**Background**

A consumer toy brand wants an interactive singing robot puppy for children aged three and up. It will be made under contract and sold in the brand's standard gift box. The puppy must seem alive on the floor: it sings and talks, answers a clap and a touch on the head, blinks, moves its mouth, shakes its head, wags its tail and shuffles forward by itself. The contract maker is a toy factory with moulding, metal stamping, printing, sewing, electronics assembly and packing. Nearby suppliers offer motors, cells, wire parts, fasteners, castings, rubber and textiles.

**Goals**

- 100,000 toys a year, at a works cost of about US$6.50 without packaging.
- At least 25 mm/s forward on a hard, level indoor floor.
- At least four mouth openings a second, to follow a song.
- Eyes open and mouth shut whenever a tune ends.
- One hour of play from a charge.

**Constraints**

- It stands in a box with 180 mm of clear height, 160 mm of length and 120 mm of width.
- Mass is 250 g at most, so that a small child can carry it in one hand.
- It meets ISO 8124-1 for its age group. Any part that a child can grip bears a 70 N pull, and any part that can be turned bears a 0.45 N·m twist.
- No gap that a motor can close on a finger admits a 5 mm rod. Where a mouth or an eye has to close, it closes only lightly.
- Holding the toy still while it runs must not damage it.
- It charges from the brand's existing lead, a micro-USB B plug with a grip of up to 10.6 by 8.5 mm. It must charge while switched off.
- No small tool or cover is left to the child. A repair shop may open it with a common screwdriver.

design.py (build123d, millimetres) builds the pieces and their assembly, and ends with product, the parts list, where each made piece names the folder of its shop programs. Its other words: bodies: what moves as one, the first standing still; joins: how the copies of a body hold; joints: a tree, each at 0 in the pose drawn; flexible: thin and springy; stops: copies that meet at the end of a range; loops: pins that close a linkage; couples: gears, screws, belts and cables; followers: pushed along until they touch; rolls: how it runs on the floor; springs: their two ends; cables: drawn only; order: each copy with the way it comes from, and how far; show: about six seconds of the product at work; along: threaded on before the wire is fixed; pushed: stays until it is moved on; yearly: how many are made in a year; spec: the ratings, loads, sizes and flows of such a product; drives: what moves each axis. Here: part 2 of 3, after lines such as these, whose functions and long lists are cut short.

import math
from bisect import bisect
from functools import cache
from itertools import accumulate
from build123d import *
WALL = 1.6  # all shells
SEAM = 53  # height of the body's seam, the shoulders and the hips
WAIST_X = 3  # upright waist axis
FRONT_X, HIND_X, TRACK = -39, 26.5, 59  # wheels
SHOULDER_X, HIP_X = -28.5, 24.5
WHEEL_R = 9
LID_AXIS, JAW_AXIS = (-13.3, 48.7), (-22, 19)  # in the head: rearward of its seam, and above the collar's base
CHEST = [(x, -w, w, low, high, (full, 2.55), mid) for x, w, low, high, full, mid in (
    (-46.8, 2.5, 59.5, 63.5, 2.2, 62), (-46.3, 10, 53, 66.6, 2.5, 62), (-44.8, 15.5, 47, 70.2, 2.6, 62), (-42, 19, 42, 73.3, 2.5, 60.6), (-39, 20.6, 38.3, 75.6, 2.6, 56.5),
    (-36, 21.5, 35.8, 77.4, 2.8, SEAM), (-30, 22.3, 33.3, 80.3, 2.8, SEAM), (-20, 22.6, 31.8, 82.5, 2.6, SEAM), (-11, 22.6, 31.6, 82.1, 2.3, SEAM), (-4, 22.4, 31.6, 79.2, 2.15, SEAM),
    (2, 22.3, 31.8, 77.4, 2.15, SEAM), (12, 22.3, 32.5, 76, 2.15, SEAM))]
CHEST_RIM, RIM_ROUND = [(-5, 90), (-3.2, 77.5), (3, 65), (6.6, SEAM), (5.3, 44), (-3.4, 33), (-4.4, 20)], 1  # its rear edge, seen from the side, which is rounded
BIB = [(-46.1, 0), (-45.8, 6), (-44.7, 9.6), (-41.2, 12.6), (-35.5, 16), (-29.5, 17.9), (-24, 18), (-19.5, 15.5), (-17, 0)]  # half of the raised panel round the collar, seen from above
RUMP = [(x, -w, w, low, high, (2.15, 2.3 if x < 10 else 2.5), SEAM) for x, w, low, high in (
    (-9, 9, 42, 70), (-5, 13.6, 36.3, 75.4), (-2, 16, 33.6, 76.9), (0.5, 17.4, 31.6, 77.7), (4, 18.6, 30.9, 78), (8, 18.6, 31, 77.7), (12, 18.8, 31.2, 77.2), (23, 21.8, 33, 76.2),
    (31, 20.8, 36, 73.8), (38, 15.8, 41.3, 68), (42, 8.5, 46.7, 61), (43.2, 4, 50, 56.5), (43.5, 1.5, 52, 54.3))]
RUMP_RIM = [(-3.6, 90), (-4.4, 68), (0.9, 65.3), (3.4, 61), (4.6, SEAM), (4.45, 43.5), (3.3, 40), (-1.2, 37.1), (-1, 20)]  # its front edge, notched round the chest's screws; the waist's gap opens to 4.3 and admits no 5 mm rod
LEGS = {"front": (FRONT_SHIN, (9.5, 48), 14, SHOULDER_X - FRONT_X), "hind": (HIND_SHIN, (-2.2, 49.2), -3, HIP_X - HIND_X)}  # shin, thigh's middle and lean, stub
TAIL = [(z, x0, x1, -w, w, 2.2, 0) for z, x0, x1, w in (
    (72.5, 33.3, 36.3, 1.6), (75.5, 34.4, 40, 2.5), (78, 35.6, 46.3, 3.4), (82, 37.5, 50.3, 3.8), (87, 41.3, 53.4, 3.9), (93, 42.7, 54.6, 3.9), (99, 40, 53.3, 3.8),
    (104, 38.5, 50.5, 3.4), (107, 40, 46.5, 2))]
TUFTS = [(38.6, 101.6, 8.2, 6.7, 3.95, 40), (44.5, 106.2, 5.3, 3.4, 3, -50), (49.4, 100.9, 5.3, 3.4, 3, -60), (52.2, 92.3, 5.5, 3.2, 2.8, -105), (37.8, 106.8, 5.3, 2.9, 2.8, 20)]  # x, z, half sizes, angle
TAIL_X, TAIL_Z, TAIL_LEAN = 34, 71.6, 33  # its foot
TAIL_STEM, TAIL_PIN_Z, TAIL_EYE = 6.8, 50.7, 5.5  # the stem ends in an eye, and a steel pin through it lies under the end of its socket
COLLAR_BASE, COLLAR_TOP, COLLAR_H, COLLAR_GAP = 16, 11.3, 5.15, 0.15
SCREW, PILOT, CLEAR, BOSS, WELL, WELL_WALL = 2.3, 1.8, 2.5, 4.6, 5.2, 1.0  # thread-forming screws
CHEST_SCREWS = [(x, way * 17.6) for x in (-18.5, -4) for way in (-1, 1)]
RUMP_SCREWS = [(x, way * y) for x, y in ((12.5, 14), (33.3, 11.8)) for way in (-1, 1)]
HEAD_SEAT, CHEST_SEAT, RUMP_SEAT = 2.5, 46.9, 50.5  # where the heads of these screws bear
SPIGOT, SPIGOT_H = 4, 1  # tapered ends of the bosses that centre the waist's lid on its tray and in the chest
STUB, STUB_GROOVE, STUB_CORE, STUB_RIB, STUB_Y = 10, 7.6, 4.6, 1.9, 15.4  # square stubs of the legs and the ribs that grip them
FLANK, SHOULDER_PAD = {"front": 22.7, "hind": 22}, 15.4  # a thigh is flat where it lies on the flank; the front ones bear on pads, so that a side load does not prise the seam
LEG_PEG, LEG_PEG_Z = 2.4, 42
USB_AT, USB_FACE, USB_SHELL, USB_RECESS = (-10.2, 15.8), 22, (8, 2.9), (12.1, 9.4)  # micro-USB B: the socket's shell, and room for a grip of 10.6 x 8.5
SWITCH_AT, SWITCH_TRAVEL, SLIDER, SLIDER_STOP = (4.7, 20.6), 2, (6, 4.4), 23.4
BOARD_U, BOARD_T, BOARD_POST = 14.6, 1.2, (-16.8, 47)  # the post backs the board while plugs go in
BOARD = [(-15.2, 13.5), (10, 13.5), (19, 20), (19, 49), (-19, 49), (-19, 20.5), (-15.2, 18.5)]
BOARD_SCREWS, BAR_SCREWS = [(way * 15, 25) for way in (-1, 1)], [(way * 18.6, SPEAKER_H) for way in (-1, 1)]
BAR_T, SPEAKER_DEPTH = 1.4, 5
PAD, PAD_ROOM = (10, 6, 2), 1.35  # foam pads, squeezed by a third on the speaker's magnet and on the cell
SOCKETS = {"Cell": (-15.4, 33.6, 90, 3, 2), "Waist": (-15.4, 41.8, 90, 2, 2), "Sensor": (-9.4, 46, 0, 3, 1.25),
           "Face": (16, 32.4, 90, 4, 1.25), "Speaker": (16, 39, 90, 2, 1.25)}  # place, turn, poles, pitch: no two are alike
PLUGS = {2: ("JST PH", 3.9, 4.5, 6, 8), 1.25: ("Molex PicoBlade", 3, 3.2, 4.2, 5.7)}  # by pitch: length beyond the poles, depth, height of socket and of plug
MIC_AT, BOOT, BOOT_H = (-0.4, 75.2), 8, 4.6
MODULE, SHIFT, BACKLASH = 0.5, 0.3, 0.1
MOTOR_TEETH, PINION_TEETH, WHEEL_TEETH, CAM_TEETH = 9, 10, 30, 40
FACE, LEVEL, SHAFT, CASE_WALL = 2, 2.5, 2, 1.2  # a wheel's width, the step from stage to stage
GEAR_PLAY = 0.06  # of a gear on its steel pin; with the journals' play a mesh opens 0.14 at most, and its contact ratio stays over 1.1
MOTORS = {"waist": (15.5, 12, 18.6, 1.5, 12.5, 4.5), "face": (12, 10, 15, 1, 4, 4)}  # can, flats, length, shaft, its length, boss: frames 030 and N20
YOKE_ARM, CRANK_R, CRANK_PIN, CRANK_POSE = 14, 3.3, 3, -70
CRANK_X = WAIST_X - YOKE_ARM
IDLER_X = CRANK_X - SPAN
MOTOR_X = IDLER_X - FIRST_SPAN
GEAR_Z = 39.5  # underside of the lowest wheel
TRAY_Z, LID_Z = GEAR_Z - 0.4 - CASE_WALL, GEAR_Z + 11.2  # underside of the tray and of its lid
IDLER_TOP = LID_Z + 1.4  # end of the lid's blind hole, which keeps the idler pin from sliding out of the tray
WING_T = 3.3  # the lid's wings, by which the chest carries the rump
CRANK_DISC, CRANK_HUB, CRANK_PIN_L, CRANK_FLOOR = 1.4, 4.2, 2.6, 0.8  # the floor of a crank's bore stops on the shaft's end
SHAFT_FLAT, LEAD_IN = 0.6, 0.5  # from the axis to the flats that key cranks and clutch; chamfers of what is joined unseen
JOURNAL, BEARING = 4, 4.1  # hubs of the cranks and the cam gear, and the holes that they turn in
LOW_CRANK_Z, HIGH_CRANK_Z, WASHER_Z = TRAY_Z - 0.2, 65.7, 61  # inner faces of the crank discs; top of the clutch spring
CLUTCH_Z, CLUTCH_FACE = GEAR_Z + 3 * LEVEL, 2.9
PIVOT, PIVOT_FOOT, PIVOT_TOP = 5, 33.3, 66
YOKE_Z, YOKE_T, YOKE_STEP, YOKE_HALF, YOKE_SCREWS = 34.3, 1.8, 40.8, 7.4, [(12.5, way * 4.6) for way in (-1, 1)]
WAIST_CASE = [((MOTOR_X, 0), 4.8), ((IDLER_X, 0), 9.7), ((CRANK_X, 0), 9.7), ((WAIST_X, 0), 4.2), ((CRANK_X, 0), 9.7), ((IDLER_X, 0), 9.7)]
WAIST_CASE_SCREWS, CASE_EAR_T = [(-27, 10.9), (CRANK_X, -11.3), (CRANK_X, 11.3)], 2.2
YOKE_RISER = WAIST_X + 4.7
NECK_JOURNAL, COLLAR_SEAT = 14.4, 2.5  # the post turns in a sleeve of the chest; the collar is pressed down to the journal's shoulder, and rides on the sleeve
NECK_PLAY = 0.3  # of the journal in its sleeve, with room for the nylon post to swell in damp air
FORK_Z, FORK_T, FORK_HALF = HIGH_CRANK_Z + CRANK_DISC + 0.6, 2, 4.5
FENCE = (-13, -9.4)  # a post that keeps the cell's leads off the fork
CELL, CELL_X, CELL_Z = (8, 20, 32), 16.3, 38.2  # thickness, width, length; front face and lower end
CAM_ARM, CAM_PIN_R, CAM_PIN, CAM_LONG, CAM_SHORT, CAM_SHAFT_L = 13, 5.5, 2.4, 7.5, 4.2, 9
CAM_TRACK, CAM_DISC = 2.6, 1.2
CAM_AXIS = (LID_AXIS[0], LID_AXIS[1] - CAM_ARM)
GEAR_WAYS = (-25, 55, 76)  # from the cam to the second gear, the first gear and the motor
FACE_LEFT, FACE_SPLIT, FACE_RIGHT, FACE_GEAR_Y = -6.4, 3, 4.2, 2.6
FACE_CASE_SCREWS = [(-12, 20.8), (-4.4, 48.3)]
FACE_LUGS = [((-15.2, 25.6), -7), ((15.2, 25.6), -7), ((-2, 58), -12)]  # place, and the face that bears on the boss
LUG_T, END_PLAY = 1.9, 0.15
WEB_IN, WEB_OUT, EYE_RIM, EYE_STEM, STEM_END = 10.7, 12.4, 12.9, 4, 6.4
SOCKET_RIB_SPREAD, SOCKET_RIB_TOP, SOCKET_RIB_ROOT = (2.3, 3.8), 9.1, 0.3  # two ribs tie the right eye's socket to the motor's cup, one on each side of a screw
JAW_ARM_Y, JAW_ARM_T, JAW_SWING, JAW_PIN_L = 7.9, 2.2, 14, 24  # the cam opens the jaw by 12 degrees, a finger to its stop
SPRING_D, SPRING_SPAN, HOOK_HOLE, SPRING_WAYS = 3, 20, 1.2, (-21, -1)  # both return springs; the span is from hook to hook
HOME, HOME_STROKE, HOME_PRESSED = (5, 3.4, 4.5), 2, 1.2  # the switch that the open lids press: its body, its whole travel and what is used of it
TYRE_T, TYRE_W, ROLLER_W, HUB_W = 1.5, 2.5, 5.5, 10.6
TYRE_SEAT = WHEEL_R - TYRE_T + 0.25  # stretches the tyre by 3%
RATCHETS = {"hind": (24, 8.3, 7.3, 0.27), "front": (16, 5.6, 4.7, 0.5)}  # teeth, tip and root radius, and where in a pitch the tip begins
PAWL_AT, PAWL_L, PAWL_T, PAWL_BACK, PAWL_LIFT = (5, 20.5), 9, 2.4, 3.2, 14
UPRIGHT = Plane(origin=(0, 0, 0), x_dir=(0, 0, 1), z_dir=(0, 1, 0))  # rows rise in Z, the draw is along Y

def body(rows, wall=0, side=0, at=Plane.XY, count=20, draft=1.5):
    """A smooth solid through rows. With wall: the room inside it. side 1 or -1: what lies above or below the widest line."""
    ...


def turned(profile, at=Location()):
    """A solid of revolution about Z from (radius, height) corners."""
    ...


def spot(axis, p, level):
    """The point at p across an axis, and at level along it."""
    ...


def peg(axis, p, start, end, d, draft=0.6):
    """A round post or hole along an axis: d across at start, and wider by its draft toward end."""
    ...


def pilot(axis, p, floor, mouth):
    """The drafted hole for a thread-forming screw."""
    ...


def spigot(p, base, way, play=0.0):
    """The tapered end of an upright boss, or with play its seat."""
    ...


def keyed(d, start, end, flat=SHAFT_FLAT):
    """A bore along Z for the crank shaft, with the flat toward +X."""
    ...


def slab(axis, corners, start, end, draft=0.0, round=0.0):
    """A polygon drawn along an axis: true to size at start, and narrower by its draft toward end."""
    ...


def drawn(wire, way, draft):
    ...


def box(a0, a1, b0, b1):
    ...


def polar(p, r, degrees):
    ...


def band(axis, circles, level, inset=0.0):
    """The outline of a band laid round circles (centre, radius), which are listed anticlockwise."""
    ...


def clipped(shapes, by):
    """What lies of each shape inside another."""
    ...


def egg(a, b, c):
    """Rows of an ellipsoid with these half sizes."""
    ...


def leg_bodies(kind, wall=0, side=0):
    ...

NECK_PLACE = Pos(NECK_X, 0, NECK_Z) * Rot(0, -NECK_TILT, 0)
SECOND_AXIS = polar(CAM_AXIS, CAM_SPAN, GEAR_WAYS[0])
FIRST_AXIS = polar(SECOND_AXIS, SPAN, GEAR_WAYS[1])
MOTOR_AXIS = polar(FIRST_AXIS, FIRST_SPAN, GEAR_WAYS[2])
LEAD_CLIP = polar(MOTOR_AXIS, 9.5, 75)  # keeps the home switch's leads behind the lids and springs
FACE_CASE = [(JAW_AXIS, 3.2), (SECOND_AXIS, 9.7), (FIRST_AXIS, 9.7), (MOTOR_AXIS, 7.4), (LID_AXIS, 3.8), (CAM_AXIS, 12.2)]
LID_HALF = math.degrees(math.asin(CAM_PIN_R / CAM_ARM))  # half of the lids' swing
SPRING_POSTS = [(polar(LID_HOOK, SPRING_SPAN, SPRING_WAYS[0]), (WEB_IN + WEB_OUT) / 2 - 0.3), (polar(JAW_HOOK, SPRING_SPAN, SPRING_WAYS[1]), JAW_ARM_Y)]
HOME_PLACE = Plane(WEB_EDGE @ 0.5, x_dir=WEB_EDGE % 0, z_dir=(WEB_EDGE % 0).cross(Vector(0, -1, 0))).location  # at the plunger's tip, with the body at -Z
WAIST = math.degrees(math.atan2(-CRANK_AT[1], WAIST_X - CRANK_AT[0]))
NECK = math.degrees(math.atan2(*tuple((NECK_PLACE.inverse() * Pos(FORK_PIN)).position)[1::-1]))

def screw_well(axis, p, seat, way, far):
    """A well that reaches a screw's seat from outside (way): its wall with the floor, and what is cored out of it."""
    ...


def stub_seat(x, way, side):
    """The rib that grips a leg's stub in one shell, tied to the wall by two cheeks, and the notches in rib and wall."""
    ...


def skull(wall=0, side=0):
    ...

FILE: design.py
# ---------------------------------------------------------------- body
def behind_chest():
    """All that lies behind the chest's rear edge."""
    top, a, b, c, d, e, low = (spot("y", p, -40) for p in CHEST_RIM)
    edges = [Edge.make_line(top, a), Edge.make_spline([a, b, c], [(0.45, 0, -1), (0.03, 0, -1)]), Edge.make_spline([c, d, e], [(-0.03, 0, -1), (-1, 0, -0.9)]),
             *Wire.make_polygon([e, low, (60, -40, low.Z), (60, -40, top.Z), top], close=False).edges()]
    return Solid.extrude(Face(Wire(edges)), (0, 80, 0))


def before_rump():
    return slab("y", [*RUMP_RIM, (-60, 20), (-60, 90)], -40, 40)


def chest_top(wall=0.0):
    """The neck's cone on the chest, and all that lies above its flat."""
    cone = turned([(0, -wall), (COLLAR_BASE + 0.25 - wall * 0.7, -wall), (COLLAR_BASE + 2.2 - wall, -6 - wall), (0, -6 - wall)], NECK_PLACE)
    return cone, slab("z", box(-40, 40, -40, 40), -wall, 20).moved(NECK_PLACE)


@cache
def chest_room(wall):
    cone, above = chest_top(wall)
    return body(CHEST, wall, 1).cut(above).fuse(cone)


def shoulder_pad(way, side):
    """One shell's half of the flat on which a front thigh bears."""
    y = FLANK["front"]
    pad = peg("y", (SHOULDER_X, SEAM), way * (y + 0.1), way * (y - 3), SHOULDER_PAD, 45) & slab("z", box(SHOULDER_X - STUB / 2 - 1.3, 0, -y, y), SEAM, SEAM + side * 15, 0.55)
    return pad & body(CHEST, side=side).moved(Pos(0, way * 4, side * 0.03))


def neck_bore():
    return peg("z", (0, 0), -WALL - 0.5, COLLAR_SEAT + 1, NECK_JOURNAL + NECK_PLAY, 0).moved(NECK_PLACE)


@cache
def chest_half(side):
    """The outside of a chest shell, with its rear edge rounded."""
    half = body(CHEST, side=side) - behind_chest()
    skin = half.faces().sort_by(SortBy.AREA)[-1]
    return half.fillet(RIM_ROUND, [e for e in skin.edges() if e.bounding_box().min.X > CHEST_RIM[0][0]])


@cache
def make_upper_chest():
    cone, above = chest_top()
    outline = Edge.make_spline([Vector(x, y, 62) for x, y in (*BIB, *((x, -y) for x, y in BIB[-2:0:-1]))], periodic=True)
    bib = body(CHEST, side=1).moved(Pos(0, 0, 1.1)) & Solid.extrude(Face(Wire([outline])), (0, 0, 28))
    seats = [stub_seat(SHOULDER_X, way, 1) for way in (-1, 1)]
    lid_top = LID_Z + WING_T
    with BuildPart() as shell:
        add([chest_half(1), bib, shoulder_pad(-1, 1), shoulder_pad(1, 1)])
        add(above, mode=Mode.SUBTRACT)
        add([cone, turned([(0, -0.1), (0, COLLAR_SEAT - 0.03), (COLLAR_TOP - 1.2, COLLAR_SEAT - 0.03), (COLLAR_BASE - 3.3, -0.1)], NECK_PLACE)])  # the neck's sleeve
        add(chest_room(WALL), mode=Mode.SUBTRACT)
        add([spigot(p, lid_top, -1) for p in CHEST_SCREWS])
        add(clipped([*(peg("z", p, lid_top, 82, BOSS + 0.1, 0.5) for p in CHEST_SCREWS), *(rib for rib, _ in seats), peg("z", FENCE, FORK_Z - 4, 82, 2, 0.5)], chest_room(WALL / 2)))
        add([neck_bore(), *(pilot("z", p, 64, lid_top - SPIGOT_H - 0.5) for p in CHEST_SCREWS)], mode=Mode.SUBTRACT)
        add([cut for _, cuts in seats for cut in cuts], mode=Mode.SUBTRACT)
    return shell.part


def chest_wells():
    return [screw_well("z", p, CHEST_SEAT, -1, 28) for p in CHEST_SCREWS]


@cache
def make_lower_chest():
    seats = [stub_seat(SHOULDER_X, way, -1) for way in (-1, 1)]
    inside = [*(wall for wall, _ in chest_wells()), *(peg("z", p, LID_Z, CHEST_SEAT + 0.6, BOSS + 0.5) for p in CHEST_SCREWS), *(spigot(p, LID_Z, 1) for p in CHEST_SCREWS),
              *(rib for rib, _ in seats)]
    with BuildPart() as shell:
        add([chest_half(-1), shoulder_pad(-1, -1), shoulder_pad(1, -1)])
        add(body(CHEST, WALL, -1), mode=Mode.SUBTRACT)
        add(clipped(inside, body(CHEST, WALL / 2)))
        add([behind_chest(), *(cuts[0] for _, cuts in chest_wells()), *(peg("z", p, CHEST_SEAT - 0.5, SEAM, CLEAR) for p in CHEST_SCREWS)], mode=Mode.SUBTRACT)
        add(slab("z", [(-19, -8.5), (-12, -8.5), (-3, -6.5), (-3, 6.5), (-12, 8.5), (-19, 8.5)], YOKE_Z + 2, YOKE_Z - 0.55, 1), mode=Mode.SUBTRACT)  # room for the yoke's swing
        add([cut for _, cuts in seats for cut in cuts], mode=Mode.SUBTRACT)
    return shell.part


def cell_ribs(side):
    """Ribs of the cell's bay in one shell; the upper one also has one in front, beside the leads, and one on top."""
    t, w, length = CELL
    far, end = SEAM + side * 26, SEAM + side * 6
    ribs = [box(CELL_X + t + PAD_ROOM - 0.15, CELL_X + t + 2.7, -w / 2 + 3, w / 2 - 3), *(box(CELL_X + 1, CELL_X + t + 0.5, y - 0.75, y + 0.75) for y in (-w / 2 - 0.85, w / 2 + 0.85))]
    ribs = [slab("z", rib, far, end, 0.6) for rib in ribs]
    if side > 0:
        ribs += [slab("z", box(CELL_X - 1.5, CELL_X + 0.05, -2.5, w / 2 - 3), far, end, 0.6), slab("z", box(CELL_X - 1, CELL_X + t + 2, -0.6, 0.6), far, CELL_Z + length + 0.3, 0.6)]
    return ribs


@cache
def make_upper_rump():
    seats = [stub_seat(HIP_X, way, 1) for way in (-1, 1)]
    inside = [*(peg("z", p, RUMP_SEAT + 1.5, 80, BOSS, 0.5) for p in RUMP_SCREWS), *(rib for rib, _ in seats), *cell_ribs(1),
              peg("z", (WAIST_X, 0), PIVOT_TOP - 4, 80, PIVOT + 2.6), peg("z", (TAIL_X, 0), TAIL_PIN_Z + 0.4, 80, TAIL_STEM + 3)]
    with BuildPart() as shell:
        add(body(RUMP, side=1))
        add(body(RUMP, WALL, 1), mode=Mode.SUBTRACT)
        add(clipped(inside, body(RUMP, WALL / 2)))
        add([before_rump(), peg("z", (WAIST_X, 0), 76, PIVOT_TOP - 5, PIVOT - 0.05), peg("z", (TAIL_X, 0), TAIL_PIN_Z, 80, TAIL_STEM - 0.06),
             peg("y", (TAIL_X, TAIL_PIN_Z), -7, 7, SHAFT + 0.04, 0),
             *(pilot("z", p, 64.5, RUMP_SEAT + 1) for p in RUMP_SCREWS)], mode=Mode.SUBTRACT)
        add([cut for _, cuts in seats for cut in cuts], mode=Mode.SUBTRACT)
    return shell.part


def yoke_notch():
    return slab("z", box(-6, WAIST_X - 1.6, -5.8, 5.8), 50, YOKE_Z, 0.6)


def rump_wells():
    return [screw_well("z", p, RUMP_SEAT, -1, 28) for p in RUMP_SCREWS]


@cache
def make_lower_rump():
    seats = [stub_seat(HIP_X, way, -1) for way in (-1, 1)]
    inside = [*(wall for wall, _ in rump_wells()), *(peg("z", p, SEAM - 0.05, RUMP_SEAT + 1.3, WELL + 2 * WELL_WALL - 0.3) for p in RUMP_SCREWS), *(rib for rib, _ in seats), *cell_ribs(-1),
              *(peg("z", p, YOKE_STEP, 28, BOSS) for p in YOKE_SCREWS), peg("z", (WAIST_X, 0), YOKE_Z, 28, PIVOT + 3), slab("z", box(CELL_X + 0.2, CELL_X + CELL[0] + 2, -0.6, 0.6), 30, CELL_Z, 0.6)]
    with BuildPart() as shell:
        add(body(RUMP, side=-1))
        add(body(RUMP, WALL, -1), mode=Mode.SUBTRACT)
        add(clipped(inside, body(RUMP, WALL / 2)))
        add([before_rump(), *(cut for _, cuts in rump_wells() for cut in cuts), *(peg("z", p, RUMP_SEAT + 1.5, SEAM + 1, BOSS + 0.15) for p in RUMP_SCREWS),
             *(pilot("z", p, 33.8, YOKE_STEP + 0.5) for p in YOKE_SCREWS), yoke_notch(), peg("z", (WAIST_X, 0), PIVOT_FOOT - 0.4, YOKE_Z + 1, PIVOT + 0.3)], mode=Mode.SUBTRACT)
        add([cut for _, cuts in seats for cut in cuts], mode=Mode.SUBTRACT)
    return shell.part


@cache
def make_tail():
    place, r = Pos(TAIL_X, 0, TAIL_Z) * Rot(0, TAIL_LEAN, 0), TAIL_STEM / 2
    foot = turned([(0, -2), (4.8, -2), (4.8, 0.6), (2.8, 1.8), (2.4, 4.6), (0, 4.6)], place)
    stem = peg("z", (TAIL_X, 0), TAIL_PIN_Z, 80, TAIL_STEM) - slab("z", box(-9, 9, -9, 9), 0.4, 20).moved(place)
    with BuildPart() as tail:
        add([body(TAIL, at=UPRIGHT, count=16), foot])
        for x, z, a, b, c, angle in TUFTS:
            add(body(egg(a, b, c), at=Plane(Pos(x, 0, z) * Rot(90, 0, angle)), count=10))
        add(body(RUMP, side=1), mode=Mode.SUBTRACT)
        add([stem, turned([(0, 0), (r, 0), (r - 0.05, 1.5 - TAIL_EYE), (r - 0.9, -TAIL_EYE), (0, -TAIL_EYE)], Pos(TAIL_X, 0, TAIL_PIN_Z))])
        add(peg("y", (TAIL_X, TAIL_PIN_Z), -5, 5, SHAFT - 0.1, 0), mode=Mode.SUBTRACT)
    return tail.part


# ---------------------------------------------------------------- legs: the left ones, with the body toward +Y
def wheel_slot(side):
    return slab("y", box(-9.4, 9.4, 0, 7.6), -side, side * (HUB_W / 2 + 0.4), 1)


def stub_groove(kind, way):
    x, y = LEGS[kind][3], TRACK / 2 - STUB_Y
    return slab("x", box(y - STUB_RIB - 0.08, y + 0.08, SEAM - 6, SEAM + 6), x + way * STUB_GROOVE / 2, x + way * 40)


def pawl_stop(kind):
    """Where a peg keeps the pawl from falling over when the toy is turned upside down."""
    off = PAWL_BACK + 1.05
    return polar(PAWL_AT, math.hypot(PAWL_L - 3, off), pawl_angles(kind)[1] - PAWL_LIFT + math.degrees(math.atan2(off, 3 - PAWL_L)))


@cache
def leg_half(kind, side):
    """side -1: the outer half, with the pegs; 1: the inner half, with their sockets and the stub."""
    axle, knee, x = (0, WHEEL_R), (LEGS[kind][1][0], LEG_PEG_Z), LEGS[kind][3]
    paw, shin, thigh = leg_bodies(kind, WALL / 2)
    gap = side * (HUB_W / 2 + 0.15)
    with BuildPart() as half:
        for shape in leg_bodies(kind, 0, side):
            add(shape)
        if side > 0:
            add(slab("y", box(x - STUB / 2 - 0.1, x + STUB / 2 + 0.1, SEAM - STUB / 2 - 0.1, SEAM + STUB / 2 + 0.1), 2, TRACK / 2 - STUB_Y + 1.5, 0.8, 0.5))
        for shape in leg_bodies(kind, WALL, side):
            add(shape, mode=Mode.SUBTRACT)
        for_pawl = [peg("y", PAWL_AT, gap, side * 14, BOSS), peg("y", pawl_stop(kind), side * 2.5, side * 14, 2)]
        add(clipped([peg("y", axle, gap, side * 14, BOSS), *for_pawl], paw))
        add(clipped(for_pawl, shin))
        add(clipped([peg("y", knee, 0, side * 10, BOSS), peg("y", (x, SEAM), 0, side * 10, STUB_CORE + 2.4)], thigh))  # the tube carries the stub's load to both halves
        add([wheel_slot(side), peg("y", axle, side * 9.6, 0, SHAFT + 0.04, 0)], mode=Mode.SUBTRACT)
        if side > 0:
            add([peg("y", PAWL_AT, 7.2, 0, LEG_PEG + 0.05, 0), peg("y", knee, 4, -1, LEG_PEG + 0.05, 0), peg("y", (x, SEAM), TRACK / 2 - STUB_Y + 0.2, 0, STUB_CORE),
                 stub_groove(kind, -1), stub_groove(kind, 1)], mode=Mode.SUBTRACT)
        else:
            add([peg("y", PAWL_AT, 6.8, gap - 0.5, LEG_PEG - 0.1, 0.5), peg("y", knee, 3, -0.5, LEG_PEG - 0.05)])
            add(peg("y", (x, SEAM), -6.8, 1, STUB_CORE + 0.2), mode=Mode.SUBTRACT)
    return half.part


def make_left_front_outer():
    return leg_half("front", -1)


def make_left_front_inner():
    return leg_half("front", 1)


def make_left_hind_outer():
    return leg_half("hind", -1)


def make_left_hind_inner():
    return leg_half("hind", 1)


def make_right_front_outer():
    return leg_half("front", -1).mirror(Plane.XZ)


def make_right_front_inner():
    return leg_half("front", 1).mirror(Plane.XZ)


def make_right_hind_outer():
    return leg_half("hind", -1).mirror(Plane.XZ)


def make_right_hind_inner():
    return leg_half("hind", 1).mirror(Plane.XZ)


# ---------------------------------------------------------------- wheels: about their axles, with the ratchet toward +Z
def ratchet(kind):
    """Saw teeth that lift the pawl as the wheel rolls forward."""
    count, tip, root, crest = RATCHETS[kind]
    return [polar((0, 0), r, (k + part) * 360 / count) for k in range(count) for r, part in ((root, 0), (root, 0.22), (tip, crest), (tip, crest + 0.16))]


def pawl_angles(kind):
    """How the wheel and the pawl are turned when the pawl rests in a gap."""
    reach, r = math.dist(PAWL_AT, (0, WHEEL_R)), RATCHETS[kind][2] + 0.03
    up = math.degrees(math.atan2(PAWL_AT[1] - WHEEL_R, PAWL_AT[0]))
    return (up + math.degrees(math.acos((reach ** 2 + r ** 2 - PAWL_L ** 2) / (2 * reach * r))) - 0.19 * 360 / RATCHETS[kind][0],
            up - math.degrees(math.acos((reach ** 2 + PAWL_L ** 2 - r ** 2) / (2 * reach * PAWL_L))))


def wheel(kind, tread):
    half, root = HUB_W / 2, RATCHETS[kind][2]
    with BuildPart() as part:
        add(turned([(SHAFT / 2 + 0.1, -half), (2.2, -half), (2.25, tread[0][1]), *tread, (root - 0.5, tread[-1][1]), (root - 0.5, half), (SHAFT / 2 + 0.1, half)]))
        add(slab("z", ratchet(kind), tread[-1][1] - 0.01, half - 0.1))
        add(turned([(2.25, half + 1), (root - 1.2, half + 1), (root - 1.3, tread[0][1] + 1.5), (2.35, tread[0][1] + 1.5)]), mode=Mode.SUBTRACT)
        Cylinder(SHAFT / 2 + 0.1, 2 * HUB_W, mode=Mode.SUBTRACT)
    return part


def make_hind_wheel():
    """The tyre lies between the ratchet and a lip."""
    w, lip = TYRE_W / 2, TYRE_SEAT + 0.45
    return wheel("hind", [(TYRE_SEAT - 0.3, -w - 1.2), (lip, -w - 0.5), (lip, -w - 0.05), (TYRE_SEAT, -w - 0.05), (TYRE_SEAT, w + 0.01)]).part


def make_front_wheel():
    w = ROLLER_W / 2
    with BuildPart() as roller:
        add(wheel("front", [(WHEEL_R - 2, -w), (WHEEL_R - 2, w)]).part)
        with BuildSketch(Plane.XZ):  # crowned tread
            with BuildLine():
                ThreePointArc((WHEEL_R - 0.9, -w), (WHEEL_R, 0), (WHEEL_R - 0.9, w))
                Polyline((WHEEL_R - 0.9, w), (WHEEL_R - 2.1, w), (WHEEL_R - 2.1, -w), (WHEEL_R - 0.9, -w))
            make_face()
        revolve(axis=Axis.Z)
        add(turned([(4.9, -w - 1), (WHEEL_R - 2, -w - 1), (WHEEL_R - 2.1, w - 1.5), (5, w - 1.5)]), mode=Mode.SUBTRACT)
    return roller.part


def make_tyre():
    with BuildPart() as tyre:
        with BuildSketch(Plane.XZ):
            with Locations((WHEEL_R - TYRE_T / 2, 0)):
                Rectangle(TYRE_T, TYRE_W)
            fillet(vertices().group_by(Axis.X)[-1], 0.7)
        revolve(axis=Axis.Z)
    return tyre.part


def make_pawl():
    """About its pivot; the tip lies on -X. It is a straight strut, relieved only where the next tooth stands."""
    half = HUB_W / 2
    with BuildPart() as pawl:
        add(peg("z", (0, 0), -half, half - PAWL_T, 4.5))
        with BuildSketch(Plane.XY.offset(half - PAWL_T)):
            Circle(2.4)
            Polygon((0, -1.6), (0, 2.4), *((x - PAWL_L, y) for x, y in ((3, PAWL_BACK), (1.3, 2.9), (0.1, 1.6), (0, 0), (0.45, 0), (1.35, 0.6), (2.2, 0.45), (3.4, -0.3))), align=None)
        extrude(amount=PAWL_T)
        add(peg("z", (0, 0), half, -half, LEG_PEG + 0.22), mode=Mode.SUBTRACT)
    return pawl.part


# ---------------------------------------------------------------- gears
def teeth(count):
    """An involute gear's outline with a tooth on +X. Pinions are shifted out, wheels in."""
    shift = SHIFT if count < 17 else -SHIFT
    pitch, angle = MODULE * count / 2, math.radians(20)
    base, tip, root = pitch * math.cos(angle), pitch + MODULE * (0.95 + shift), pitch - MODULE * (1.25 - shift)
    thick = (MODULE * (math.pi / 2 + 2 * shift * math.tan(angle)) - BACKLASH / 2) / (2 * pitch)
    half = lambda r: math.degrees(thick + math.tan(angle) - angle - math.tan(a := math.acos(min(base / r, 1))) + a)
    low, edges = max(base, root + 0.1), []
    for k in range(count):
        at = lambda r, way, step=0: (*polar((0, 0), r, (k + step) * 360 / count + way * half(r)), 0)
        edges += [Edge.make_line(at(root, -1), at(low, -1)), Edge.make_three_point_arc(at(low, -1), at((low + tip) / 2, -1), at(tip, -1)), Edge.make_line(at(tip, -1), at(tip, 1)),
                  Edge.make_three_point_arc(at(tip, 1), at((low + tip) / 2, 1), at(low, 1)), Edge.make_line(at(low, 1), at(root, 1)), Edge.make_line(at(root, 1), at(root, -1, 1))]
    return Face(Wire(edges))


def meshed(turn, count, other, way):
    """The angle at which a gear of other teeth meshes with one of count teeth that stands at turn; way points from that one to it."""
    return way + 180 + 180 / other - (turn - way) * count / other


def pinion(bore):
    with BuildPart() as part:
        extrude(teeth(MOTOR_TEETH), FACE + 0.6, dir=(0, 0, 1))
        add(turned([(0, 0), (4, 0), (4, FACE - 0.1), (2, FACE + 0.6), (0, FACE + 0.6)]), mode=Mode.INTERSECT)  # a lead-in, since it is meshed unseen
        Cylinder(bore / 2 * 0.975, 10, mode=Mode.SUBTRACT)  # pressed on the motor's shaft
    return part.part


def make_waist_pinion():
    return pinion(MOTORS["waist"][3])


def make_face_pinion():
    return pinion(MOTORS["face"][3])


@cache
def make_step_gear():
    with BuildPart() as gear:
        extrude(teeth(WHEEL_TEETH), FACE, dir=(0, 0, 1))
        extrude(teeth(PINION_TEETH), 2 * LEVEL - 0.1, dir=(0, 0, 1))
        Cylinder((SHAFT + GEAR_PLAY) / 2, 12, mode=Mode.SUBTRACT)
    return gear.part


def clutch_teeth():
    """Six V ridges, which climb out of their grooves when the waist is held."""
    return [slab("x", [(-0.8, 0.9), (0.8, 0.9), (0.12, 1.6), (-0.12, 1.6)], 1.5, 4.4).rotate(Axis.Z, 60 * k) for k in range(6)]


def make_clutch_hub():
    """It is pushed down the shaft's long flat to the shoulder, and grips only at its foot."""
    top = WASHER_Z - CLUTCH_Z - 0.1
    with BuildPart() as hub:
        add(turned([(0, 0), (4.5, 0), (4.5, 1), (JOURNAL / 2, 1), (JOURNAL / 2, CLUTCH_FACE + 0.6), (JOURNAL / 2 - 0.12, top), (0, top)]))
        add(clutch_teeth())
        add([keyed(SHAFT - 0.04, -1, 4), peg("z", (0, 0), 3, top + 1, SHAFT + 0.04)], mode=Mode.SUBTRACT)
    return hub.part


def make_clutch_gear():
    with BuildPart() as gear:
        extrude(teeth(WHEEL_TEETH), CLUTCH_FACE, dir=(0, 0, 1))
        Cylinder(4.8, 2, mode=Mode.SUBTRACT)
        Cylinder(BEARING / 2, 8, mode=Mode.SUBTRACT)
        add([slab("x", [(-0.8, 0.9), (0.8, 0.9), (0.06, 1.66), (-0.06, 1.66)], 1.5, 4.6).rotate(Axis.Z, 60 * k) for k in range(6)], mode=Mode.SUBTRACT)
    return gear.part


def make_crank():
    """The hub points to -Z, the pin to +Z."""
    r = JOURNAL / 2
    with BuildPart() as crank:
        Cylinder(CRANK_R + CRANK_PIN / 2 + 0.3, CRANK_DISC, align=(Align.CENTER, Align.CENTER, Align.MIN))
        add([turned([(0, 0), (r, 0), (r, -2), (r - 0.06, 0.2 - CRANK_HUB), (r - 0.25, -CRANK_HUB), (0, -CRANK_HUB)]), peg("z", (CRANK_R, 0), CRANK_DISC + CRANK_PIN_L, CRANK_DISC, CRANK_PIN - 0.05)])
        chamfer(crank.edges().sort_by(Axis.Z)[-1], LEAD_IN)
        add(keyed(SHAFT - 0.06, -CRANK_HUB, CRANK_DISC - CRANK_FLOOR), mode=Mode.SUBTRACT)
    return crank.part


CRANK_SHAFT_Z = LOW_CRANK_Z - CRANK_DISC + CRANK_FLOOR
CRANK_SHAFT_L = HIGH_CRANK_Z + CRANK_DISC - CRANK_FLOOR - CRANK_SHAFT_Z
CRANK_FLATS = [(1, 0, LOW_CRANK_Z + CRANK_HUB + 0.1 - CRANK_SHAFT_Z), (-1, CLUTCH_Z - CRANK_SHAFT_Z, CRANK_SHAFT_L)]  # side, from, to


def make_crank_shaft():
    """Two opposite flats time the cranks, and the upper one drives the clutch. The ends are knurled, no larger than the wire, so that the gears pass them."""
    with BuildPart() as shaft:
        add(pin(CRANK_SHAFT_L))
        add([slab("z", box(way * SHAFT_FLAT, way * SHAFT, -SHAFT, SHAFT), start, end) for way, start, end in CRANK_FLATS], mode=Mode.SUBTRACT)
    return shaft.part


def make_jaw_pin():
    """Knurled where it sits in the jaw's right arm."""
    return pin(JAW_PIN_L)


def make_cam_shaft():
    """Knurled in the cam gear and under the cam."""
    return pin(CAM_SHAFT_L)


def make_yoke():
    half, x = CRANK_PIN / 2 + 0.12, YOKE_SCREWS[0][0]
    step, top = YOKE_RISER, YOKE_STEP + YOKE_T
    with BuildPart() as yoke:
        with BuildSketch(Plane.XY.offset(YOKE_Z)):
            add(Face(band("z", [((CRANK_X - CRANK_R + 0.2, 0), 3.8), ((WAIST_X, 0), 4.8)], 0)))
            Polygon((WAIST_X, -4.6), (step, -YOKE_HALF), (step + 1, -YOKE_HALF), (step + 1, YOKE_HALF), (step, YOKE_HALF), (WAIST_X, 4.6), align=None)
            with Locations((CRANK_X, 0)):
                SlotCenterToCenter(2 * CRANK_R + 0.6, 2 * half, mode=Mode.SUBTRACT)
            with Locations((WAIST_X, 0)):
                Circle(PIVOT / 2 + 0.08, mode=Mode.SUBTRACT)
        extrude(amount=YOKE_T)
        add([slab("y", [(step, YOKE_Z), (step + 2.2, YOKE_Z), (step + 2.3, YOKE_STEP), (CELL_X - 0.1, YOKE_STEP), (CELL_X - 0.2, top + 2.6), (x + 2.4, top + 2.6), (x + 2.35, top), (step + 0.1, top)], -9, 9)
             & slab("z", box(0, 20, -YOKE_HALF, YOKE_HALF), YOKE_Z, top + 3, 0.6)])  # the lip keeps the cell off the screws' heads
        add([peg("z", p, 30, 45, CLEAR, 0) for p in YOKE_SCREWS], mode=Mode.SUBTRACT)
    return yoke.part


def waist_case(level, inset=0.0):
    return band("z", WAIST_CASE, level, inset)

def make_waist_tray():
    floor = TRAY_Z + CASE_WALL
    with BuildPart() as tray:
        add([drawn(waist_case(LID_Z), Vector(0, 0, TRAY_Z - LID_Z), 0.6), *(peg("z", p, TRAY_Z + 4, LID_Z, BOSS + 0.2) for p in WAIST_CASE_SCREWS), *(spigot(p, LID_Z, 1) for p in WAIST_CASE_SCREWS),
             slab("z", box(WAIST_CASE_SCREWS[0][0] - 0.7, WAIST_CASE_SCREWS[0][0] + 0.7, 5, 10), LID_Z, TRAY_Z + 4, 0.6),
             peg("z", (WAIST_X, 0), PIVOT_FOOT, TRAY_Z, PIVOT - 0.1), peg("z", (WAIST_X, 0), YOKE_Z + YOKE_T + 0.1, TRAY_Z, PIVOT + 1.6)])
        add(drawn(waist_case(LID_Z, CASE_WALL), Vector(0, 0, floor - LID_Z), 0.6), mode=Mode.SUBTRACT)
        add([peg("z", (IDLER_X, 0), GEAR_Z - 0.05, TRAY_Z - 1.4, BOSS), peg("z", (WAIST_X, 0), LID_Z - 0.3, TRAY_Z + 0.5, PIVOT + 1.6)])  # the pivot runs on up the wall
        add([peg("z", (IDLER_X, 0), TRAY_Z - 0.4, GEAR_Z + 1, SHAFT + 0.02, 0), peg("z", (CRANK_X, 0), TRAY_Z - 1, GEAR_Z, BEARING, 0), peg("z", (WAIST_X, 0), PIVOT_FOOT + 1.2, LID_Z, 2.6),
             *(pilot("z", p, TRAY_Z + 5, LID_Z + SPIGOT_H + 0.5) for p in WAIST_CASE_SCREWS)], mode=Mode.SUBTRACT)
    return tray.part


def can(name, grown=0.0):
    """The outline of a motor's can: round, with flats that face X."""
    r, half = MOTORS[name][0] / 2 + grown, MOTORS[name][1] / 2 + grown
    y = math.sqrt(r * r - half * half)
    return Wire([Edge.make_line((half, -y), (half, y)), Edge.make_three_point_arc((half, y), (0, r), (-half, y)),
                 Edge.make_line((-half, y), (-half, -y)), Edge.make_three_point_arc((-half, -y), (0, -r), (half, -y))])


def cradle(name, at, depth, play):
    """The cup that grips a motor, and its pocket; the can's front lies at the origin of at."""
    return drawn(can(name, 1.2), Vector(0, 0, depth), 0.6).moved(at), drawn(can(name, play).moved(Pos(0, 0, depth + 0.1)), Vector(0, 0, -depth - 0.1), 0.5).moved(at)


def make_waist_lid():
    top, roof = LID_Z + CASE_WALL, HIGH_CRANK_Z - 0.2
    cup, pocket = cradle("waist", Pos(MOTOR_X, 0, top), 7, 0.09)
    roots = {x: min(x, CRANK_X + 4) + 1 for x, _ in CHEST_SCREWS + WAIST_CASE_SCREWS}
    wing = lambda x, y, level, end=2.7, root=4.5: band("z", [((x, y), end), ((roots[x], 0), root)], level)
    with BuildPart() as lid:
        with BuildSketch(Plane.XY.offset(LID_Z)):
            add([Face(waist_case(0)), Face(can("waist", 1.25)).moved(Pos(MOTOR_X, 0, 0))])
            add([Face(wing(x, y, 0)) for x, y in WAIST_CASE_SCREWS])
        extrude(amount=CASE_WALL)
        add([peg("z", p, LID_Z + CASE_EAR_T, LID_Z + 0.1, 5.3) for p in WAIST_CASE_SCREWS])
        add([drawn(wing(x, y, LID_Z, 2.95, 3.2), Vector(0, 0, WING_T), 0.6) for x, y in CHEST_SCREWS])  # the chest's screws clamp these
        for x, y in CHEST_SCREWS[1::2]:  # ribs across the wings, and webs from them to the pivot and the motor
            side = lambda off: [(x - 0.18 * (x - roots[x]) + off, 3.2 - y), (roots[x] + off, 0), (x - 0.18 * (x - roots[x]) + off, y - 3.2)]
            add(slab("z", side(1.2) + side(-1.2)[::-1], top, top + 7.5, 0.6))
        front = roots[CHEST_SCREWS[0][0]]
        add([slab("z", box(front, WAIST_X, -1.15, 1.15), top, PIVOT_TOP - 5, 0.6), *(slab("z", box(MOTOR_X, front, y - 1.1, y + 1.1), top, top + 6.9, 0.6) for y in (-4.6, 4.6))])
        add([cup, peg("z", (CRANK_X, 0), roof, top, 9), peg("z", (WAIST_X, 0), PIVOT_TOP + 1, PIVOT_TOP - 4.6, PIVOT - 0.15), peg("z", (WAIST_X, 0), PIVOT_TOP - 4.5, top, PIVOT + 1),
             peg("z", (IDLER_X, 0), IDLER_TOP + CASE_WALL, top, BOSS), peg("z", (IDLER_X, 0), GEAR_Z + 4 * LEVEL + 0.05, LID_Z, 3.8)])
        add([pocket, peg("z", (CRANK_X, 0), roof - CASE_WALL, LID_Z - 1, 6.8), peg("z", (CRANK_X, 0), roof - 2, roof + 1, BEARING, 0), peg("z", (WAIST_X, 0), PIVOT_TOP - 0.2, LID_Z - 1, 2.6),
             peg("z", (IDLER_X, 0), IDLER_TOP, GEAR_Z, SHAFT + 0.02, 0), peg("z", (MOTOR_X, 0), LID_Z - 1, top + 1, MOTORS["waist"][5] + 0.1, 0),
             *(peg("z", p, LID_Z - 1, LID_Z + WING_T + 1, CLEAR, 0) for p in CHEST_SCREWS + WAIST_CASE_SCREWS)], mode=Mode.SUBTRACT)
        add([*(spigot(p, LID_Z, 1, 0.04) for p in WAIST_CASE_SCREWS), *(spigot(p, z, way, 0.1) for p in CHEST_SCREWS for z, way in ((LID_Z, 1), (LID_Z + WING_T, -1))),
             peg("z", (IDLER_X, 0), GEAR_Z + 4 * LEVEL + LEAD_IN, GEAR_Z + 4 * LEVEL, SHAFT, 40)], mode=Mode.SUBTRACT)
    return lid.part


CAM_GEAR_Y, CAM_Y = FACE_GEAR_Y - 2 * LEVEL, FACE_LEFT - 0.2  # right-hand faces
CAM_SHAFT_Y = CAM_Y - CAM_TRACK - CAM_DISC + 0.2 + CAM_SHAFT_L


def make_cam_gear():
    """It turns on its own hubs; the one at +Z takes the cam's shaft, and the cam stops against it."""
    back, end = CAM_GEAR_Y - FACE_RIGHT, CAM_GEAR_Y - CAM_Y
    with BuildPart() as gear:
        extrude(teeth(CAM_TEETH), FACE, dir=(0, 0, 1))
        add([peg("z", (0, 0), back, 0, JOURNAL - 0.13), peg("z", (0, 0), end, FACE, JOURNAL, 0), peg("z", (0, 0), CAM_GEAR_Y - FACE_LEFT - CASE_WALL - END_PLAY, FACE, JOURNAL + 2)])
        add(peg("z", (0, 0), CAM_GEAR_Y - CAM_SHAFT_Y, end + 1, SHAFT - 0.05, 0), mode=Mode.SUBTRACT)
    return gear.part


def make_face_cam():
    """An oval for the jaw and a pin for the lids; it stands at rest."""
    with BuildPart() as cam:
        with BuildSketch():
            Ellipse(CAM_SHORT, CAM_LONG)
        extrude(amount=CAM_TRACK)
        with BuildSketch(Plane.XY.offset(CAM_TRACK)):
            Circle(CAM_LONG + 0.1)
        extrude(amount=CAM_DISC)
        add(peg("z", polar((0, 0), CAM_PIN_R, 180 - LID_HALF), CAM_TRACK + CAM_DISC, CAM_TRACK + CAM_DISC + 2.1, CAM_PIN, 0))
        Cylinder(SHAFT / 2 - 0.025, 12, mode=Mode.SUBTRACT)
    return cam.part


def lug_slot(k, way):
    """A screw's slot in a lug, open to one side for the mould."""
    (y, h), u = FACE_LUGS[k]
    return slab("x", [(y - way * 1.3, h - CLEAR / 2), (y + way * 6, h - CLEAR / 2 - 0.08), (y + way * 6, h + CLEAR / 2 + 0.08), (y - way * 1.3, h + CLEAR / 2)], u - 1, u + LUG_T + 1)


def home_nest():
    """A ledge and two fences for the home switch, on the tray's outer side."""
    (wide, thick, high), gap = HOME, HOME_STROKE - HOME_PRESSED
    wall, low = FACE_LEFT + 0.5 - HOME_PLACE.position.Y, -gap - high
    nest = slab("y", box(-wide / 2 + 0.5, wide / 2 + 1.2, low - 1.2, -gap - 0.8), -wall, 0, 0.6)
    nest -= [slab("y", box(-wide, wide / 2 + 0.05, low - 0.05, 0), 1, -thick / 2, 0.6), slab("y", box(-wide, wide / 2 - 1, low + 1, 0), 1, -wall, 0.6)]
    return (nest + slab("y", box(-wide / 2 + 0.5, -wide / 2 + 1.6, low, -gap - 0.8), -wall, -thick / 2, 0.6)).moved(HOME_PLACE)


def jaw_fork(way):
    """The slot, open to the front, with which one half of the gear case takes the jaw's pin."""
    (u, h), r = JAW_AXIS, SHAFT / 2 + 0.05
    far = way * JAW_ARM_Y
    r += abs(far - FACE_SPLIT) * math.tan(math.radians(0.55))
    at = lambda du, dh: spot("y", (u + du, h + dh), far)
    outline = Wire([Edge.make_three_point_arc(at(0, -r), at(r, 0), at(0, r)), *Wire.make_polygon([at(0, r), at(-1.5, r), at(-4, r + 1), at(-4, -r - 1), at(-1.5, -r), at(0, -r)], close=False).edges()])
    return drawn(outline, Vector(0, FACE_SPLIT - far - way * 0.1, 0), 0.55)


def face_case_fittings(way, start):
    """What both halves of the face's gear case carry on their outer sides: the eye's socket, the jaw's boss and the lug with its rib."""
    (y, h), u = FACE_LUGS[way > 0]
    lug = slab("y", box(u - 0.02, u + LUG_T + 0.05, h - 3.1, h + 3.1), start, y + way * 2.6, 0.5) - lug_slot(way > 0, way)
    rib = slab("y", box(u - 0.02, u + 9, h - 4.6, h - 2.8), start, y + way * 2.6, 0.5) & slab("z", [(u - 1, start), (u + 7, start), (u + LUG_T + 0.5, y + way * 2.6), (u - 1, y + way * 2.6)], 0, h)
    socket = peg("y", LID_AXIS, way * (STEM_END - 0.2), way * 12, EYE_STEM) & slab("y", box(LID_AXIS[0] - 3, LID_AXIS[0] + 1.36, 40, 60), way * 12, way * 4, 0.6)
    return [lug, rib, peg("y", LID_AXIS, way * WEB_IN, start, 6.6), peg("y", JAW_AXIS, way * (JAW_ARM_Y - JAW_ARM_T / 2 - 0.2), start, 5.8)], socket


def make_face_tray():
    floor = FACE_LEFT + CASE_WALL
    fittings, socket = face_case_fittings(-1, FACE_LEFT + 0.5)
    (_, h), u = FACE_LUGS[2]
    top_lug = slab("y", box(u - 0.02, u + LUG_T + 0.05, LID_AXIS[1] + 3.3, h + 3.1), FACE_SPLIT, FACE_LEFT, 0.5) - lug_slot(2, 1)
    with BuildPart() as tray:
        add([drawn(band("y", FACE_CASE, FACE_SPLIT), Vector(0, FACE_LEFT - FACE_SPLIT, 0), 0.6), *fittings, top_lug, home_nest()])
        add(drawn(band("y", FACE_CASE, FACE_SPLIT, CASE_WALL), Vector(0, floor - FACE_SPLIT, 0), 0.6), mode=Mode.SUBTRACT)
        add([*(peg("y", p, FACE_SPLIT, floor, BOSS) for p in FACE_CASE_SCREWS), peg("y", JAW_AXIS, FACE_SPLIT, floor, 6),
             *(peg("y", p, FACE_GEAR_Y - k * LEVEL + 0.1 - END_PLAY, floor, 3.9) for k, p in ((2, FIRST_AXIS), (3, SECOND_AXIS))),
             *(peg("y", p, FACE_LEFT - 1.2, FACE_LEFT + 0.5, BOSS) for p in (FIRST_AXIS, SECOND_AXIS))])
        add(peg("y", MOTOR_AXIS, FACE_GEAR_Y - FACE - 0.7, floor, 2.2))  # keeps the pinion on the motor's shaft
        add([socket, jaw_fork(-1), peg("y", CAM_AXIS, -8, 0, BEARING, 0),
             *(peg("y", p, FACE_LEFT - 0.2, 0, SHAFT + 0.02, 0) for p in (FIRST_AXIS, SECOND_AXIS)), *(pilot("y", p, floor, FACE_SPLIT + 0.5) for p in FACE_CASE_SCREWS)], mode=Mode.SUBTRACT)
    return tray.part


FACE_MOTOR_PLACE = Pos(spot("y", MOTOR_AXIS, FACE_RIGHT)) * Rot(-90, 0, 0)


def post_frame(k):
    """On a spring's post, where the hook lies; X points away from the spring."""
    p, y = SPRING_POSTS[k]
    return Pos(spot("y", p, y)) * Rot(0, -SPRING_WAYS[k], 0)


def nib_window(k):
    """The way of the mould's blade that forms the underside of a post's nib."""
    return slab("y", box(0.7, 2.1, -0.85, 0.85), FACE_SPLIT - SPRING_POSTS[k][1] - 1, 1, 0.6).moved(post_frame(k))


def socket_rib(way):
    """A rib on the face's lid, from the eye's socket to the motor's cup."""
    ends = LID_AXIS, (MOTOR_AXIS[0] - MOTORS["face"][1] / 2 - 0.3, MOTOR_AXIS[1])
    start, end = (spot("y", (u, h + way * spread), FACE_RIGHT) for (u, h), spread in zip(ends, SOCKET_RIB_SPREAD))
    half, high = CASE_WALL / 2, SOCKET_RIB_TOP - FACE_RIGHT
    top, foot = half - high * math.tan(math.radians(0.6)), half + SOCKET_RIB_ROOT + 0.05
    right = [(foot, -0.5), (foot, 0), (half, 0), (top, high)]
    section = Wire.make_polygon([(-x, y) for x, y in right[::-1]] + right)
    section = section.fillet_2d(SOCKET_RIB_ROOT, [v for v in section.vertices() if abs(v.Y) < 0.01 and abs(v.X) < foot - 0.01])
    across = Vector(0, 1, 0).cross(end - start)
    return drawn(Plane(start, across, end - start).from_local_coords(section), end - start, 0)


def make_face_lid():
    fittings, socket = face_case_fittings(1, FACE_RIGHT - 0.5)
    cup, pocket = cradle("face", FACE_MOTOR_PLACE, 5, 0.09)
    with BuildPart() as lid:
        add([drawn(band("y", FACE_CASE, FACE_SPLIT), Vector(0, CASE_WALL, 0), 1), *fittings, cup, socket_rib(-1), socket_rib(1),
             *(peg("y", p, FACE_RIGHT + 2, FACE_RIGHT - 0.5, BOSS) for p in (FIRST_AXIS, SECOND_AXIS)), *(peg("y", p, y + 2, FACE_RIGHT - 0.5, 1.9) for p, y in SPRING_POSTS),
             *(peg("y", p, FACE_GEAR_Y - k * LEVEL + END_PLAY, FACE_SPLIT, d) for k, (p, d) in enumerate(((FIRST_AXIS, 3.9), (SECOND_AXIS, 3.9), (CAM_AXIS, BEARING + 2.2))))])
        add([slab("y", box(0, 1.8, -0.5, 0.5), 1, 2).moved(post_frame(k)) for k in (0, 1)])  # nibs keep the hooks on
        add(peg("y", LEAD_CLIP, FACE_RIGHT + 1.5, FACE_SPLIT, 4.8))
        add([nib_window(0), nib_window(1), peg("y", LEAD_CLIP, 0, 9, 2.4, 0), slab("y", box(LEAD_CLIP[0] - 0.5, LEAD_CLIP[0] + 0.5, LEAD_CLIP[1], 65), 0, 9)], mode=Mode.SUBTRACT)
        add([socket, pocket, jaw_fork(1), peg("y", CAM_AXIS, 5, -4, BEARING - 0.15), peg("y", MOTOR_AXIS, 0, 5, MOTORS["face"][5] + 0.1, 0),
             *(peg("y", p, FACE_RIGHT + 1.3, -2, SHAFT + 0.01) for p in (FIRST_AXIS, SECOND_AXIS)), *(peg("y", p, 0, 6, CLEAR, 0) for p in FACE_CASE_SCREWS)], mode=Mode.SUBTRACT)
    return lid.part


def coil(outer, wire, length):
    with BuildPart() as spring:
        Cylinder(outer / 2, length, align=(Align.CENTER, Align.CENTER, Align.MIN))
        Cylinder(outer / 2 - wire, length, align=(Align.CENTER, Align.CENTER, Align.MIN), mode=Mode.SUBTRACT)
    return spring.part


CLUTCH_SPRING = (5.6, 0.5, WASHER_Z - CLUTCH_Z - CLUTCH_FACE)  # outside, wire, fitted length
RETURN_SPRING = (SPRING_D, 0.2, SPRING_SPAN - 2.5)


def make_clutch_spring():
    return coil(*CLUTCH_SPRING)


def make_return_spring():
    return coil(*RETURN_SPRING)


# ---------------------------------------------------------------- electrics
def make_slider():
    """About the switch's lever, in the head's directions."""
    w, t = SLIDER[0] / 2, SLIDER[1] / 2
    face = lambda h: 29.2 + 0.72 * h
    with BuildPart() as slider:
        add(slab("x", box(-w, w, -t, t), SLIDER_STOP - 2.4, 34, 0.6) & slab("y", [(20, -3), (face(-3), -3), (face(3), 3), (20, 3)], -5, 5))
        add(slab("x", box(-w - 1.5, w + 2.7, -t, t), SLIDER_STOP - 1.2, SLIDER_STOP - 0.15))
        add([slab("y", [(face(-1.9) - 0.4, -1.9), (face(-1.9) + 0.45, -1.9), (face(1.9) + 0.45, 1.9), (face(1.9) - 0.4, 1.9)], y - 0.5, y + 0.5) for y in (-1.9, 0, 1.9)])  # ribs
        add(slab("x", box(-1.04, 1.04, -0.77, 0.77), 20, 27, 0.5), mode=Mode.SUBTRACT)  # tight on the lever
    return slider.part


def make_speaker_bar():
    reach = BAR_SCREWS[1][0]
    with BuildPart() as bar:
        with BuildSketch():
            SlotCenterToCenter(2 * reach, 6)
            with Locations((-reach, 0), (reach, 0)):
                Circle(CLEAR / 2, mode=Mode.SUBTRACT)
        extrude(amount=-BAR_T)
    return bar.part


def make_foam_pad():
    """At its free thickness; it sticks with the face on z = 0."""
    with BuildPart() as pad:
        Box(*PAD, align=(Align.CENTER, Align.CENTER, Align.MIN))
    return pad.part


def make_mic_boot():
    with BuildPart() as boot:
        Box(BOOT, BOOT, BOOT_H, align=(Align.CENTER, Align.CENTER, Align.MIN))
        chamfer(boot.edges().group_by(Axis.Z)[-1], 0.9)
        add([peg("z", (0, 0), 0, 3.6, 5.68, 0), peg("z", (0, 0), 3, 6, 2, 0), slab("z", box(2, 5, -2.6, 2.6), 0, 1.1)], mode=Mode.SUBTRACT)  # capsule, sound hole, way for the leads
    return boot.part


@cache
def make_touch_foil():
    """As it lies inside the forehead."""
    patch = max((skull(WALL, -1) & slab("x", box(-9, 9, 62.5, 71.5), -40, -10)).faces(), key=lambda f: -f.center().X)
    return Solid.thicken(patch, -0.1)


def make_board():
    """X runs to the dog's right, Y up; the USB socket and the switch face the rear, the leads' sockets the front."""
    with BuildPart() as board:
        with BuildSketch():
            Polygon(*BOARD, align=None)
            with Locations(*BOARD_SCREWS):
                Circle(CLEAR / 2, mode=Mode.SUBTRACT)
        extrude(amount=BOARD_T)
    return board.part


# ---------------------------------------------------------------- bought
def motor(name):
    """The can's front lies on z = 0, the can at +Z."""
    d, _, length, shaft, _, boss = MOTORS[name]
    with BuildPart() as part:
        extrude(Face(can(name)), length - 3, dir=(0, 0, 1))
        fillet(part.faces().sort_by(Axis.Z)[0].edges(), 0.6)
        extrude(Face(can(name, -0.3)), length, dir=(0, 0, 1))  # end cap
        add(peg("z", (0, 0), -1, length + 0.8, boss, 0))
        with Locations((0, -d * 0.3, length), (0, d * 0.3, length)):
            Box(1.5, 0.3, 1.5, align=(Align.CENTER, Align.CENTER, Align.MIN))  # terminals
        add(peg("z", (0, 0), -2, 3, shaft + 0.04, 0), mode=Mode.SUBTRACT)
    return part.part


def motor_shaft(name):
    return peg("z", (0, 0), -MOTORS[name][4], 2.9, MOTORS[name][3], 0)


def pin(length):
    return turned([(0, 0), (SHAFT / 2 - 0.2, 0), (SHAFT / 2, 0.2), (SHAFT / 2, length - 0.2), (SHAFT / 2 - 0.2, length), (0, length)])


def screw(length):
    with BuildPart() as part:
        add(turned([(0, -length), (0.25, -length), (SCREW / 2, 1.8 - length), (SCREW / 2, 0), (2.2, 0), (2.2, 1.1), (1.45, 1.9), (0, 1.9)]))
        with Locations((0, 0, 1.9)):  # cross recess
            Box(2.3, 0.5, 2, mode=Mode.SUBTRACT)
            Box(0.5, 2.3, 2, mode=Mode.SUBTRACT)
    return part.part


def make_cell():
    t, w, length = CELL
    with BuildPart() as cell:
        Box(t, w, length - 4, align=(Align.MIN, Align.CENTER, Align.MIN))
        fillet(cell.edges().filter_by(Axis.Z), 2)
        with Locations((1, 0, length - 4)):
            Box(t - 2, w - 3, 4, align=(Align.MIN, Align.CENTER, Align.MIN))  # protection board under tape
    return cell.part


def make_speaker():
    """The rim's front lies on z = 0, the magnet at -Z."""
    with BuildPart() as speaker:
        add(turned([(0, -1), (4.9, -1.8), (11.2, -0.4), (12, -0.4), (12, 0), (14, 0), (14, -1.1), (11.7, -1.1), (11.4, -3.1), (6.75, -3.1), (6.75, 0.4 - SPEAKER_DEPTH), (6.3, -SPEAKER_DEPTH), (0, -SPEAKER_DEPTH)]))
        with Locations((0, 8.9, -3.1)):
            Box(5, 3.4, 0.8, align=(Align.CENTER, Align.CENTER, Align.MAX))  # terminals
    return speaker.part


def make_mic():
    with BuildPart() as mic:
        Cylinder(3, 2.7, align=(Align.CENTER, Align.CENTER, Align.MIN))
        with Locations((1.1, -1.1, 0), (1.1, 1.1, 0)):
            Cylinder(0.65, 0.2, align=(Align.CENTER, Align.CENTER, Align.MAX))
    return mic.part


def make_switch_body():
    with BuildPart() as switch:
        Box(8.6, 4.4, 4.5, align=(Align.CENTER, Align.CENTER, Align.MIN))
        with Locations((0, 0, 4.5)):
            Box(2.2 + SWITCH_TRAVEL, 1.7, 2, mode=Mode.SUBTRACT)
    return switch.part


def make_switch_lever():
    with BuildPart() as lever:
        with Locations((0, 0, 3.55)):
            Box(2, 1.5, 4.95, align=(Align.CENTER, Align.CENTER, Align.MIN))
    return lever.part


def make_home_switch():
    """About the tip of its plunger, pressed; the terminals point to +Y."""
    (wide, thick, high), gap = HOME, HOME_STROKE - HOME_PRESSED
    with BuildPart() as switch:
        with Locations((0, 0, -gap)):
            Box(wide, thick, high, align=(Align.CENTER, Align.CENTER, Align.MAX))
        with Locations(*((x, thick / 2, 1 - gap - high) for x in (-1.2, 1.2))):
            Box(0.8, 1.2, 0.3, align=(Align.CENTER, Align.MIN, Align.CENTER))
        add(peg("z", (0, 0), 0, 0.3 - gap - high, 1.5, 0), mode=Mode.SUBTRACT)
    return switch.part


def make_home_plunger():
    with BuildPart() as plunger:
        Cylinder(0.7, HOME_STROKE + 1.8, align=(Align.CENTER, Align.CENTER, Align.MAX))
        fillet(plunger.edges().sort_by(Axis.Z)[-1], 0.5)
    return plunger.part


def make_usb_socket():
    """Micro-USB B, upright: the mouth is 6.9 x 1.85, with its narrow side up."""
    mouth = [(-3.45, -0.92), (-3.45, 0.2), (-2.7, 0.92), (2.7, 0.92), (3.45, 0.2), (3.45, -0.92)]
    with BuildPart() as socket:
        add(slab("z", [(x * USB_SHELL[0] / 6.9, y * USB_SHELL[1] / 1.84) for x, y in mouth], 0, 5.9))
        add(slab("z", mouth, 2.2, 6), mode=Mode.SUBTRACT)
        add(slab("z", box(-2.5, 2.5, -0.65, -0.05), 2, 5))
    return socket.part


def make_washer():
    return turned([(1.35, 0), (3, 0), (3, 0.5), (1.35, 0.5)])


def plug_body(poles, pitch, play):
    """What enters the socket, with the rib that keys it."""
    _, ends, depth, height, _ = PLUGS[pitch]
    w, d = ((poles - 1) * pitch + ends) / 2 - 0.5 - play, depth / 2 - 0.5 - play
    return slab("z", [(-w, -d), (w, -d), (w, d), (0.6 - play, d), (0.6 - play, depth / 2), (play - 0.6, depth / 2), (play - 0.6, d), (-w, d)], 0.9, height)


def socket(poles, pitch):
    _, ends, depth, height, _ = PLUGS[pitch]
    with BuildPart() as part:
        Box((poles - 1) * pitch + ends, depth, height, align=(Align.CENTER, Align.CENTER, Align.MIN))
        add(plug_body(poles, pitch, 0), mode=Mode.SUBTRACT)
    return part.part


def plug(poles, pitch):
    _, ends, depth, height, top = PLUGS[pitch]
    with BuildPart() as part:
        with Locations((0, 0, height)):
            Box((poles - 1) * pitch + ends, depth, top - height, align=(Align.CENTER, Align.CENTER, Align.MIN))
        add(plug_body(poles, pitch, -0.01))
    return part.part


HEAD_PLACE = NECK_PLACE * Rot(0, 0, NECK)
RUMP_PLACE = Pos(WAIST_X, 0, 0) * Rot(0, 0, WAIST) * Pos(-WAIST_X, 0, 0)
LEG_PLACES = [(kind, place * Pos(x, way * TRACK / 2, 0)) for kind, place, x in (("front", Pos(), FRONT_X), ("hind", RUMP_PLACE, HIND_X)) for way in (-1, 1)]
BOARD_PLACE = HEAD_PLACE * Plane((BOARD_U, 0, 0), x_dir=(0, 1, 0), z_dir=(1, 0, 0)).location
SOCKET_PLACES = {name: BOARD_PLACE * Pos(x, y) * Rot(0, 0, turn) * Rot(180, 0, 0) for name, (x, y, turn, _, _) in SOCKETS.items()}
LEVER_Y = SWITCH_AT[0] + SWITCH_TRAVEL / 2
WAIST_TURNS, FACE_TURNS = [CRANK_POSE], [0]  # from the last gear back to the motor
for way, other in ((180, PINION_TEETH), (0, PINION_TEETH), (180, PINION_TEETH), (180, MOTOR_TEETH)):
    WAIST_TURNS.append(meshed(WAIST_TURNS[-1], WHEEL_TEETH, other, way))
for way, count, other in zip(GEAR_WAYS, (CAM_TEETH, WHEEL_TEETH, WHEEL_TEETH), (PINION_TEETH, PINION_TEETH, MOTOR_TEETH)):
    FACE_TURNS.append(meshed(FACE_TURNS[-1], count, other, way))
